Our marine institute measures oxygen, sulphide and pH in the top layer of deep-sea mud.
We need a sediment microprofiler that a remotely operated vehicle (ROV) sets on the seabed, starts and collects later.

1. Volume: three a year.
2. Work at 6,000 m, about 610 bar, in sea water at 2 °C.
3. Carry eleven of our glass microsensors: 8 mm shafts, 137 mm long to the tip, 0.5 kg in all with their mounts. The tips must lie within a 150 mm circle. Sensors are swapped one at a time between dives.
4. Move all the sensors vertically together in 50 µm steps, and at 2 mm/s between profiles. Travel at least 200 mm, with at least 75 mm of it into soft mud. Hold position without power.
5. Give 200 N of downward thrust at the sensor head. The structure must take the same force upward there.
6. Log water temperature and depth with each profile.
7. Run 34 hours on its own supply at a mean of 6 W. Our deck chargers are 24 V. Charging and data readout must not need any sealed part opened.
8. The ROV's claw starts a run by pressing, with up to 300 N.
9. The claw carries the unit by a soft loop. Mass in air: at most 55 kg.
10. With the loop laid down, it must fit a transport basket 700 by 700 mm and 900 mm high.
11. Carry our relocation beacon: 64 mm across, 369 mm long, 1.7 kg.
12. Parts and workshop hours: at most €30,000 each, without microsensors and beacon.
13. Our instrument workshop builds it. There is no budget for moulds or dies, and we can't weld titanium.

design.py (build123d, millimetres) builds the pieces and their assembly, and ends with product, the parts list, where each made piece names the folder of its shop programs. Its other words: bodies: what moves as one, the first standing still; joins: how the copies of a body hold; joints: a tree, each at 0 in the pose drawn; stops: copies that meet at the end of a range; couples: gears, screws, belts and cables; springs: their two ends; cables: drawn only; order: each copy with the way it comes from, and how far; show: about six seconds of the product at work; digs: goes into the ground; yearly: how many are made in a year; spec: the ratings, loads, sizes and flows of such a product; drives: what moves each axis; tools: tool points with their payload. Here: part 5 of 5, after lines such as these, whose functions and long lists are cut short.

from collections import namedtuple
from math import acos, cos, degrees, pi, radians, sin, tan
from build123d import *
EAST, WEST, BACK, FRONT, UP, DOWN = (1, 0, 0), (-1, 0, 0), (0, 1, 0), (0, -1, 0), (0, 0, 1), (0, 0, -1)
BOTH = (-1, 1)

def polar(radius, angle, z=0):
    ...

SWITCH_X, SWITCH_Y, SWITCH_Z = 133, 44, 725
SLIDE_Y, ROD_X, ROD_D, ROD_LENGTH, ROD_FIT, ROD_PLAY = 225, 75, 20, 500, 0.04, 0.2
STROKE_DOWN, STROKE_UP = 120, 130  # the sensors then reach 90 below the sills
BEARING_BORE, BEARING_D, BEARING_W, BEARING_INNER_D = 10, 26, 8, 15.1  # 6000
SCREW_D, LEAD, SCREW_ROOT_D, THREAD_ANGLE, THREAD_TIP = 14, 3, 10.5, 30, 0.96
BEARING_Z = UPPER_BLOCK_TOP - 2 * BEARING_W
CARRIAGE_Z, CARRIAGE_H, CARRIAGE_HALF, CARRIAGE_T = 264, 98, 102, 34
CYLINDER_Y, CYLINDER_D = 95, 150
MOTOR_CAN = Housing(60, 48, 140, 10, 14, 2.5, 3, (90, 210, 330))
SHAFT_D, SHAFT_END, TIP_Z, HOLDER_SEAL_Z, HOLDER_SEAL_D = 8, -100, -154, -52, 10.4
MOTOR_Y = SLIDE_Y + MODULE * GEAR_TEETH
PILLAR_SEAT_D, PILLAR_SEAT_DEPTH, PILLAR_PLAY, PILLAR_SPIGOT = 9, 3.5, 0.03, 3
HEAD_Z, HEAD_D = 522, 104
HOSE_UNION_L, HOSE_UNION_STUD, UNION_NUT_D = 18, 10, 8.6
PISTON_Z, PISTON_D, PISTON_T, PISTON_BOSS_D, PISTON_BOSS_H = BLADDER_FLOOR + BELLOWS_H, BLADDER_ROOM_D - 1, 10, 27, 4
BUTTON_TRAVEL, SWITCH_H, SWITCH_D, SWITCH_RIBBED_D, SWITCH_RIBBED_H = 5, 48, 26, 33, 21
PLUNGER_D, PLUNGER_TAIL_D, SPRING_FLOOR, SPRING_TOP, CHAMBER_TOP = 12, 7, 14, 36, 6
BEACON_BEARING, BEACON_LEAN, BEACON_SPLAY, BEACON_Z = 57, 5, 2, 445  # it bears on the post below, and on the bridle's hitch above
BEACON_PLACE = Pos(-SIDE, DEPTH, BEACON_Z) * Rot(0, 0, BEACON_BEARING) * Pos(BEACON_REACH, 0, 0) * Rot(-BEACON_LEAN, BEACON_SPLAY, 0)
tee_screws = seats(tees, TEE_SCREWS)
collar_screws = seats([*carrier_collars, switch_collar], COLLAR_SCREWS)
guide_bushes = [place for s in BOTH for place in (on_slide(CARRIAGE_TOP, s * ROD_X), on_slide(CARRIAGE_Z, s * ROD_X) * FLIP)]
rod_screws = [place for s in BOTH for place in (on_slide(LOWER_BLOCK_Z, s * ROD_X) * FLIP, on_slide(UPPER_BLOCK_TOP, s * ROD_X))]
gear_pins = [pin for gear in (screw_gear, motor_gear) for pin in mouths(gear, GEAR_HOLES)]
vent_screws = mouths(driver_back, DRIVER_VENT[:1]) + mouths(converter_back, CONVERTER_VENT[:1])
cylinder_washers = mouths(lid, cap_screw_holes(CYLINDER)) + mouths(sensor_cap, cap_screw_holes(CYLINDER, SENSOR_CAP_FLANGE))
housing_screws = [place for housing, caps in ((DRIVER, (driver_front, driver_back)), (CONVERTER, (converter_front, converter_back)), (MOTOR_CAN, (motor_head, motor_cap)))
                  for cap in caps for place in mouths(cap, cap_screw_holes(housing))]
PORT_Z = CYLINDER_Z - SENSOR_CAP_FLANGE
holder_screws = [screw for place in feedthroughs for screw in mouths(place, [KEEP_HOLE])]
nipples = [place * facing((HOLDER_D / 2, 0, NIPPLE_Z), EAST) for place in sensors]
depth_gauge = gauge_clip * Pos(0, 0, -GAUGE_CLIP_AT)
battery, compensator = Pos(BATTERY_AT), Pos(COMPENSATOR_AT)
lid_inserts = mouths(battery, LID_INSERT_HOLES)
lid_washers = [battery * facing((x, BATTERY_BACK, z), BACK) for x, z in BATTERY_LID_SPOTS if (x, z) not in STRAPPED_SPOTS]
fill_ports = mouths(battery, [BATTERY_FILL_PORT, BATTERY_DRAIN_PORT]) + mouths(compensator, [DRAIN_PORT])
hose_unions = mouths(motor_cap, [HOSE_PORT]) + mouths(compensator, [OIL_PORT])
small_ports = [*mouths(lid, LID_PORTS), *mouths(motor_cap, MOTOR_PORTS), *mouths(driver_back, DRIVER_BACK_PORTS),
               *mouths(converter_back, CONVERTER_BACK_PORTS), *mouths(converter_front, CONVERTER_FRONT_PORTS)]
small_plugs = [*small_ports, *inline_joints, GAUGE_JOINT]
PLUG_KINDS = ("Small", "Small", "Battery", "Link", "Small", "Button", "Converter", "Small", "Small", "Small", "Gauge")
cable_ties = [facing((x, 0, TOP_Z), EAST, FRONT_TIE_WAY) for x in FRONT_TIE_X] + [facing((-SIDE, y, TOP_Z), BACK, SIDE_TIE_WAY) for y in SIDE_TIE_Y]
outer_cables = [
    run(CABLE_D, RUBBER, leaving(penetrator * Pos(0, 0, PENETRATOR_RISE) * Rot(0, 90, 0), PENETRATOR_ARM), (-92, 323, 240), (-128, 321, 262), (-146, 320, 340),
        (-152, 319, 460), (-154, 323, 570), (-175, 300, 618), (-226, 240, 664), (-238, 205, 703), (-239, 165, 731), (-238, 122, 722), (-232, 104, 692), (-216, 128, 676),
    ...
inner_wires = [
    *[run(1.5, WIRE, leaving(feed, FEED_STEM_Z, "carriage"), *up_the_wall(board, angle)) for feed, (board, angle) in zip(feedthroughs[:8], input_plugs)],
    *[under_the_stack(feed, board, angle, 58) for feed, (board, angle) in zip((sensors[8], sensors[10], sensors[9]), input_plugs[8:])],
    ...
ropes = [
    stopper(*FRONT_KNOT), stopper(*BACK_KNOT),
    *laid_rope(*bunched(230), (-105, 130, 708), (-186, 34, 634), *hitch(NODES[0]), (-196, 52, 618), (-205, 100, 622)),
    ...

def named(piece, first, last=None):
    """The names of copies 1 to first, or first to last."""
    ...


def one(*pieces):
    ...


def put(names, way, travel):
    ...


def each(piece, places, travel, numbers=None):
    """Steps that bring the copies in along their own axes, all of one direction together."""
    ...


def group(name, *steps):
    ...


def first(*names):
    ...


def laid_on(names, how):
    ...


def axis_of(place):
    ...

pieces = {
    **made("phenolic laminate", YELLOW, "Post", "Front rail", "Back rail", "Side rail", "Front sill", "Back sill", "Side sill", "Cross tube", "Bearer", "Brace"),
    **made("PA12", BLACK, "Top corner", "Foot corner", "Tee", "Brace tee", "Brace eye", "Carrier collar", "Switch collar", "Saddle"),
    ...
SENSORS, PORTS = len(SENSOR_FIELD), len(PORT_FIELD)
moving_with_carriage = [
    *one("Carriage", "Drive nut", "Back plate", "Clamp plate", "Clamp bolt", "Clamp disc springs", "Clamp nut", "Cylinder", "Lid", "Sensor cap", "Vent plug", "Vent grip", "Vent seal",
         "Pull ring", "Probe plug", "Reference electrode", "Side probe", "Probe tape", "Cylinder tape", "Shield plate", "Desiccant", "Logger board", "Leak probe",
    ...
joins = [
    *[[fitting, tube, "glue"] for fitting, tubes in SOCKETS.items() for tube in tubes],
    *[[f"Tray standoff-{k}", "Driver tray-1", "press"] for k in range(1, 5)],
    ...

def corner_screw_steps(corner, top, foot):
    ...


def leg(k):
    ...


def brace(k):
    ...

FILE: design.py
def keyed(part, k):
    """The name of the bulkhead or plug at the kth small connector."""
    kind = PLUG_KINDS[k - 1]
    return f"{kind} {part}-{PLUG_KINDS[:k].count(kind)}"


def bulkheads(*numbers):
    return each("Small bulkhead seal", small_ports, 10, numbers) + [put(keyed("bulkhead", k), axis_of(small_ports[k - 1]), 25) for k in numbers]


def vent(k):
    return each("Vent screw seal", vent_screws, 10, [k]) + each("Vent screw", vent_screws, 15, [k])


def holder(k):
    """Made up on the bench, and then filled with oil through its open top."""
    way = Vector(axis_of(nipples[k - 1]))
    return [group(f"bulb {k}", first(f"Bulb-{k}"), put(f"Bulb ring-{k}", -way, 5)),
            group(f"holder {k}", first(f"Holder-{k}"), put(f"Nipple-{k}", way, 10), put(f"Holder seal-{k}", DOWN, 10), put(f"Microsensor-{k}", DOWN, 50),
                  put(f"Sensor screw-{k}", way, 20), put(f"@bulb {k}", way, 12))]


def plug_on(name, k):
    """Pushes a holder or a plug onto the kth feedthrough, and runs its set screw in."""
    return [put(name, DOWN, 22), *each("Holder screw", holder_screws, 6, [k])]


def deck(k, board):
    return [put(named("Board spacer", 4 * k + 1, 4 * k + 4), UP, 15), put(board, UP, 15)]


order = [
    *[leg(k) for k in range(1, 5)], brace(1), brace(2),
    group("floor", first("Cross tube-1"), put("Tee-3", WEST, 170), put("Tee-4", EAST, 210), put("Tube clamp-1", WEST, 110), put("Tube clamp-2", EAST, 110),
          put("Tee-1", WEST, 60), put("Tee-2", EAST, 60), put(named("Bearer", 2), BACK, 60), each("Tee screw", tee_screws, 15, [2, 4, 5, 6, 7, 8]),
          put(named("Pinch washer", 2), UP, 10), put(named("Pinch bolt", 2), UP, 60)),
    group("front frame", first("@leg 2"), put(one("Front rail", "Front sill"), WEST, 80), put("Switch collar-1", WEST, 340), put("@leg 1", WEST, 80),
          corner_screw_steps(1, [1, 3], [1]), corner_screw_steps(2, [2, 4], [2]), each("Collar screw", collar_screws, 15, [3])),

    group("battery", first("Battery box-1"), put(named("Lid insert", len(lid_inserts)), BACK, 15), put(named("Saddle insert", 4), DOWN, 20), put("Penetrator-1", FRONT, 20),
          put("Fuse-1", UP, 20), put("@cells", BACK, 95), put("Diaphragm-1", BACK, 10), put("Battery lid-1", BACK, 20), put(named("Lid sleeve", len(lid_inserts)), BACK, 15),
          put(named("Lid washer", len(lid_washers)), BACK, 10), put(named("Compensator strap", 2), BACK, 10), put(named("Battery lid screw", len(lid_inserts)), BACK, 30),
          laid_on(["Battery band-1"], "opened"),
          put("@compensator", FRONT, 90), put(named("Strap screw", 4), BACK, 20), each("Fill washer", fill_ports, 10), each("Fill plug", fill_ports, 15),
          put("Relief valve-1", UP, 20)),

    group("driver", first("Driver front cap-1"), put("Driver seal-1", BACK, 20), put(named("Large bulkhead seal", 2), FRONT, 10), put(named("Large bulkhead", 2), FRONT, 25),
          put("@tray", BACK, 20), put(named("Chassis screw", 2), BACK, 15), put("Driver board-1", UP, 40),
          put(named("Driver board screw", 4), UP, 15), put("Driver tube-1", BACK, 120), put("@driver back", BACK, 25), each("Housing screw", housing_screws, 20, range(1, 7))),
    group("converter", first("Converter front cap-1"), put("Converter seal-1", BACK, 20), bulkheads(8), put(named("Board spacer", 21, 22), BACK, 15), put("Converter-1", BACK, 15),
          put(named("Chassis screw", 3, 4), BACK, 45), put("Converter tube-1", BACK, 90), put("@converter back", BACK, 25), each("Housing screw", housing_screws, 20, range(7, 13))),
    group("carrier", first("Lower carrier-1"), put("@driver", UP, 50), put("@converter", UP, 50), put("Upper carrier-1", UP, 50), put(named("Carrier screw", 4), DOWN, 70)),

    group("drive", first("Motor head-1"), put("Motor can seal-1", DOWN, 20), put(one("Gearmotor", "Gearmotor shaft"), DOWN, 60), put(named("Motor washer", 4), UP, 10),
          put(named("Motor screw", 4), UP, 20), put("Lip seal-1", UP, 40), put("Bleed washer-1", EAST, 10), put("Bleed screw-1", EAST, 15),
          put("Motor can-1", DOWN, 130), put("@motor cap", DOWN, 25),
          each("Housing screw", housing_screws, 20, range(13, 19)), put("Motor gear-1", UP, 30), put("Gear pin-2", axis_of(gear_pins[1]), 30),
          put(named("Pillar", 3), UP, 30), put(named("Pillar washer", 3), DOWN, 10), put(named("Pillar screw", 3), DOWN, 25)),
    group("clamp", first("Back plate-1"), put("Clamp plate-1", FRONT, 20), put(named("Clamp arm", 2), DOWN, 25), put(named("Clamp root washer", 4), BACK, 15),
          put(named("Clamp root screw", 4), BACK, 35), put(named("Arm washer", 2), UP, 10), put(named("Arm screw", 2), UP, 45), put("Clamp washer-2", EAST, 40),
          put("Clamp disc springs-1", EAST, 40), put("Clamp bolt-1", EAST, 225)),
    group("screw", first("Lead screw-1"), {**put("Drive nut-1", DOWN, 300), "lead": LEAD, "at": [0, SLIDE_Y, 0]}),
    group("carriage", first("Carriage-1"), each("Guide bush", guide_bushes, 35), put(named("Bush screw", 4), BACK, 10), put("Limit magnet-1", DOWN, 30), put("Limit magnet-2", UP, 30),
          put("@screw", DOWN, 350), put(named("Nut screw", 4), DOWN, 20), put("@clamp", FRONT, 20), put(named("Back plate washer", 4), FRONT, 15),
          put(named("Back plate screw", 4), FRONT, 30)),
    group("slide", first("Lower block-1"), put("Foot bush-1", UP, 30), put("Foot bush screw-1", FRONT, 20), put(named("Guide rod", 2), UP, 30), each("Rod screw", rod_screws, 45, [1, 3]),
          put("@limit 1", DOWN, 100), put("Limit nut-2", UP, 55), put(named("Buffer spring", 2), UP, 490), put("@carriage", UP, 330), put(named("Buffer spring", 3, 4), UP, 220),
          put("Screw gear-1", UP, 85), put("Gear pin-1", EAST, 30), put("Gear sleeve-1", UP, 65), put("Upper block-1", UP, 60), each("Rod screw", rod_screws, 45, [2, 4]),
          *[put([f"Bearing inner ring-{k}", f"Bearing outer ring-{k}"], UP, 35) for k in (1, 2)], put("Bearing spacer-1", UP, 20), put("Locknut-1", UP, 15), put("Locknut-2", UP, 15),
          put("@limit 2", UP, 100), put("Limit nut-3", DOWN, 60), put(named("Plate dowel", 2), UP, 15), put("Motor plate-1", UP, 20), put(named("Plate screw", 4), UP, 25),
          {"put": ["@drive"], "path": [[0, 0, -PILLAR_SPIGOT - 0.5], [0, 110, 0]]}, put(named("Pillar washer", 4, 6), UP, 10), put(named("Pillar screw", 4, 6), UP, 25),
          put(named("Anode", 3), BACK, 12)),

    group("cylinder", first("Sensor cap-1"), put(named("Cylinder seal", 3, 4), UP, 30), put(named("Feedthrough seal", PORTS), DOWN, 10),
          put(named("Feedthrough", PORTS), DOWN, 50), put(named("Holder top seal", PORTS), DOWN, 15), put("Leak probe-1", UP, 10),
          *[deck(k, f"Amplifier board-{k + 1}") for k in range(3)], deck(3, "Shield plate-1"),
          put("Desiccant-1", UP, 10), deck(4, "Logger board-1"), put(named("Chassis screw", 5, 8), UP, 15), put("Cylinder-1", UP, 160), put("@lid", UP, 30),
          each("Isolating washer", cylinder_washers, 10), each("Cylinder screw", cylinder_washers, 25)),
    group("button", first("Switch body-1"), put("Button spring-1", UP, 40), put("Plunger-1", UP, 50), put("Stop washer-1", DOWN, 45), put("@magnet", DOWN, 50)),
    group("gauge", first("Depth gauge-1"), put("Gauge clip-1", -Vector(axis_of(depth_gauge)), 35)),
    group("beacon", first("Beacon-1"), put("Beacon net-1", axis_of(BEACON_PLACE), 380), laid_on(named("Beacon tape", 2), "wound")),

    first("@leg 3"), put(one("Back rail", "Back sill"), WEST, 80), put("Tee-6", WEST, 260), put("Tee-5", WEST, 160), put("@leg 4", WEST, 80),
    put(named("Side rail", 2) + named("Side sill", 2), FRONT, 80), *corner_screw_steps(3, [1, 2, 3, 4], [1, 2]), *corner_screw_steps(4, [1, 2, 3, 4], [1, 2]),
    put(named("Carrier collar", 2), FRONT, 360), put("@brace 1", FRONT, 300), put("@brace 2", FRONT, 300), put("@floor", FRONT, 450),
    *each("Tee screw", tee_screws, 15, [1, 3, 9, 10, 11, 12]), *[{"put": [f"Collar screw-{k}"], "path": [[0, 0, -15], [s * 40, 0, 0]]} for k, s in enumerate(BOTH, 1)],
    put(named("Brace tee screw", 2), UP, 40), put("@front frame", FRONT, 90), *corner_screw_steps(1, [2, 4], [2]), *corner_screw_steps(2, [1, 3], [1]),

    # The cage is now closed for good. The slide goes in and out at the front, the battery at the back, housings and cylinder at the top.
    put("@carrier", UP, 140), put(named("Tab washer", 2), FRONT, 10), put(named("Tab screw", 2), FRONT, 30),
    {"put": ["@slide"], "path": [[0, -130, 0], [0, 0, 42], [0, -250, 0]]}, put(named("Block washer", 4), FRONT, 15), put(named("Block screw", 4), FRONT, 60),
    put(named("Eye washer", 3, 4), BACK, 10), put(named("Eye bolt", 2), BACK, 135), put(named("Eye washer", 2), FRONT, 35), put(named("Eye nut", 2), FRONT, 35),
    put(named("Saddle", 2), UP, 20), {"put": ["@battery"], "path": [[0, 0, 20], [30, 0, 0], [0, 200, 0]]}, put(named("Saddle", 3, 4), DOWN, 20),
    put(named("Saddle washer", 4), DOWN, 10), put(named("Saddle disc springs", 4), DOWN, 10), put(named("Saddle bolt", 4), DOWN, 65),
    put("Top bar-1", UP, 20), put(named("Bar screw", 2), UP, 25), *[{"put": [f"Bar nut-{k}"], "path": [[0, 0, -8], [0, -150, 0], [0, 0, 100]]} for k in (1, 2)],
    put("@cylinder", UP, 540), put("Clamp washer-1", WEST, 20), put("Clamp nut-1", WEST, 20),
    put("Switch plate-1", UP, 10), put(named("Switch plate screw", 2), UP, 15), put("Switch washer-1", UP, 10), put("@button", UP, 55), put("Switch boot-1", DOWN, 25), put("Reed switch-1", DOWN, 135),
    put("@gauge", UP, 40), put("Clip screw-1", UP, 20),
    laid_on(["Post tape-1"], "wound"), put("@beacon", polar(1, BEACON_BEARING), 40), laid_on(one("Lower beacon band", "Upper beacon band"), "opened"),
    laid_on(one("Battery tie", "Beacon tie"), "tied"),
    *[put([f"Inline socket-{k}", f"Inline nut-{k}"], way, 40) for k, way in ((1, FRONT), (2, UP))], put(one("Gauge socket", "Gauge nut"), UP, 40),
    *[put(keyed("plug", k), axis_of(place), 15) for k, place in enumerate(small_plugs, 1)], *each("Small sleeve", small_plugs, 62),
    put(named("Large plug", 2), FRONT, 15), put(named("Large sleeve", 2), FRONT, 75),
    laid_on(named("Cable tie", len(cable_ties) - 1) + one("Rail tie", "Connector tie", "Lead tie", "Gauge tie"), "tied"),
    laid_on(["Cylinder tape-1"], "wound"), put("Side probe-1", UP, 20), put("Probe tape-1", UP, 20),
    *plug_on("Reference electrode-1", PORTS), *plug_on("Probe plug-1", SENSORS + 1), *[step for k in range(SENSORS, 0, -1) for step in plug_on(f"@holder {k}", k)]]

small_groups = [
    group("cells", first("Cell-1"), put(named("Cell pad", 2), DOWN, 10), put(named("Cell pad", 3, 4), UP, 10), put("Cell-2", UP, 20), put(named("Top cushion", 2), UP, 10),
          put(named("Back cushion", 4), FRONT, 10), laid_on(["Pull strap-1"], "tied")),
    group("magnet", first("Magnet screw-1"), put("Button magnet-1", DOWN, 5)),
    group("limit 1", first("Limit switch-1"), put("Limit nut-1", DOWN, 15)), group("limit 2", first("Limit switch-2"), put("Limit nut-4", UP, 15)),
    group("tray", first("Driver tray-1"), put(named("Tray standoff", 4), DOWN, 10)),
    group("bellows", first("Bladder-1"), put("Bladder valve-1", UP, 15)),
    group("compensator", first("Compensator box-1"), put("@bellows", UP, 170), put("Banjo washer-1", DOWN, 10), put("Banjo bolt-1", DOWN, 30), put("Hose union-2", BACK, 15),
          put("Compensator piston-1", UP, 60),
          put("Compensator spring-1", UP, 50), put("Compensator lid-1", UP, 15), put(named("Compensator screw", 4), UP, 25)),
    group("driver back", first("Driver back cap-1"), put("Driver seal-2", FRONT, 20), bulkheads(3, 4, 5, 6), vent(1)),
    group("converter back", first("Converter back cap-1"), put("Converter seal-2", FRONT, 20), bulkheads(7), vent(2)),
    group("motor cap", first("Motor cap-1"), put("Motor can seal-2", UP, 20), bulkheads(2), put("Hose union-1", DOWN, 15), put("Fill valve-1", DOWN, 15)),
    group("lid", first("Lid-1"), put(named("Cylinder seal", 2), DOWN, 25), bulkheads(1), put("Vent seal-1", UP, 10), put("Vent plug-1", UP, 20), put("Vent grip-1", UP, 20),
          laid_on(["Pull ring-1"], "threaded")),
    *[made_up for k in range(1, SENSORS + 1) for made_up in holder(k)]]

TURN_PER_MM = -360 / LEAD  # a right-hand screw: 50 um is 6 degrees

product = {
    "name": "Deep-sea sediment microprofiler",
    "yearly": 3,
    "pieces": pieces,
    "bodies": {"cage": ["Post-1"], "carriage": moving_with_carriage,
               "screw": [*one("Lead screw", "Screw gear", "Gear pin", "Gear sleeve", "Bearing spacer"), *named("Locknut", 2), *named("Bearing inner ring", 2)],
               "motor shaft": [*one("Gearmotor shaft", "Motor gear"), "Gear pin-2"], "button": one("Plunger", "Stop washer", "Button magnet", "Magnet screw")},
    "joins": joins,
    "joints": [
        {"name": "profile", "type": "slide", "on": "cage", "moves": "carriage", "at": [0, SLIDE_Y, CARRIAGE_Z + CARRIAGE_H / 2], "axis": UP, "range": [-STROKE_DOWN, STROKE_UP]},
        {"name": "screw", "type": "hinge", "on": "cage", "moves": "screw", "at": [0, SLIDE_Y, BEARING_Z + BEARING_W], "axis": UP},
        {"name": "motor", "type": "hinge", "on": "cage", "moves": "motor shaft", "at": [0, MOTOR_Y, HEAD_Z], "axis": UP},
        {"name": "start", "type": "slide", "on": "cage", "moves": "button", "at": [SWITCH_X, SWITCH_Y, SWITCH_Z + SWITCH_H], "axis": UP, "range": [-BUTTON_TRAVEL, 0]}],
    "couples": [{"follows": "screw", "drive": "profile", "ratio": TURN_PER_MM, "between": ["Lead screw-1", "Drive nut-1"]},
                {"follows": "motor", "drive": "screw", "ratio": -1, "between": ["Motor gear-1", "Screw gear-1"]}],
    "stops": [{"joint": "start", "at": -BUTTON_TRAVEL, "between": ["Plunger-1", "Switch body-1"]}, {"joint": "start", "at": 0, "between": ["Stop washer-1", "Switch body-1"]}],
    "springs": [{"copy": "Button spring-1", "from": ["cage", [SWITCH_X, SWITCH_Y, SWITCH_Z + SPRING_FLOOR]], "to": ["button", [SWITCH_X, SWITCH_Y, SWITCH_Z + SPRING_TOP]]}],
    # 40 rpm on a 3 mm lead is 2 mm/s; at 20 % efficiency 0.5 N m gives 200 N, and the 1.5 N m of the current limit gives 600 N. The screw locks itself.
    "drives": [{"joint": "profile", "by": ["Gearmotor-1", "Gearmotor shaft-1"], "rated": 200, "peak": 600, "speed": 2, "brake": False}],
    "tools": [{"on": "Sensor cap-1", "at": [0, CYLINDER_Y, PORT_Z + TIP_Z], "payload_kg": 0.5}],
    "digs": named("Microsensor", SENSORS),
    # Rails: 24 V from two 12 V 18 Ah blocks, through the 2 A fuse and the penetrator's cable to the driver board (0.25 A mean, 0.9 A peak, 1.5 A on charge).
    #   12 V 0.5 A from the converter, by the link cable and the cylinder's cable, to the logger, and by its own lead to the depth gauge. 5 V 0.1 A on the driver board
    #   for its controller and the encoder; 5 V 0.1 A on the logger board for it and, by the bus leads, the three amplifier boards.
    # Motor (0.3 A running, limited to 0.58 A): the driver board's H-bridge, by the left large plug and the motor cable.
    # Encoder and both limit switches: inputs of the driver board, by the same cable, into whose plug the switches' leads are moulded.
    # Start button: an input of the driver board behind 10 k, by the splice and the right in-line pair.
    # Microsensors: eleven guarded amplifier inputs, by the feedthroughs and triaxial leads. Side probe: the third board's fourth input (J4).
    # Reference electrode: the first board's 2.5 V (J6). Leak probe: an input of the logger.
    # Depth gauge: the serial bus, by the deck lead, the converter's plug and the in-line pair behind the top bar. The driver board biases the idle bus to 0.4 V.
    # On deck the deck lead's in-line pair is parted, and the charger and the computer are plugged in there.
    # The housings are not tied to ground, because the reference electrode holds the sea at 2.5 V. The beacon has its own battery.
    # There is no brake and no stop button: the limit switches, the current limit and the watchdog stop the bridge, and pulling the battery's plug cuts everything.
    "cables": outer_cables + inner_wires + ropes,
    "order": small_groups + order,
    "show": [{"move": {"start": -BUTTON_TRAVEL}, "seconds": 0.4}, {"move": {"start": 0}, "seconds": 0.3},
             {"move": {"profile": -STROKE_DOWN}, "seconds": 2, "steady": True},
             {"move": {"profile": STROKE_UP}, "seconds": 2.4, "steady": True}, {"move": {"profile": 0}, "seconds": 1.2, "steady": True}],
    "spec": {"grams": 50000, "volts": 24, "watts": 6, "ip": 68, "run_hours": 34,
             "loads": [{"joint": "start", "newtons": 300}, {"on": "Sensor cap-1", "newtons": 200, "way": UP, "at": [0, CYLINDER_Y, PORT_Z]}],
             "flows": [{"of": "oil", "bar": 0.2, "bore": 2, "in": list((union * Pos(0, 0, HOSE_UNION_L - 1)).position), "out": list(end.position)}
                       for union, end in zip(hose_unions, (hose_unions[0] * Pos(0, 0, -MOTOR_CAN.flange - MOTOR_CAN.spigot - 3), compensator * Pos(0, 0, PISTON_Z - 10)))]},
}
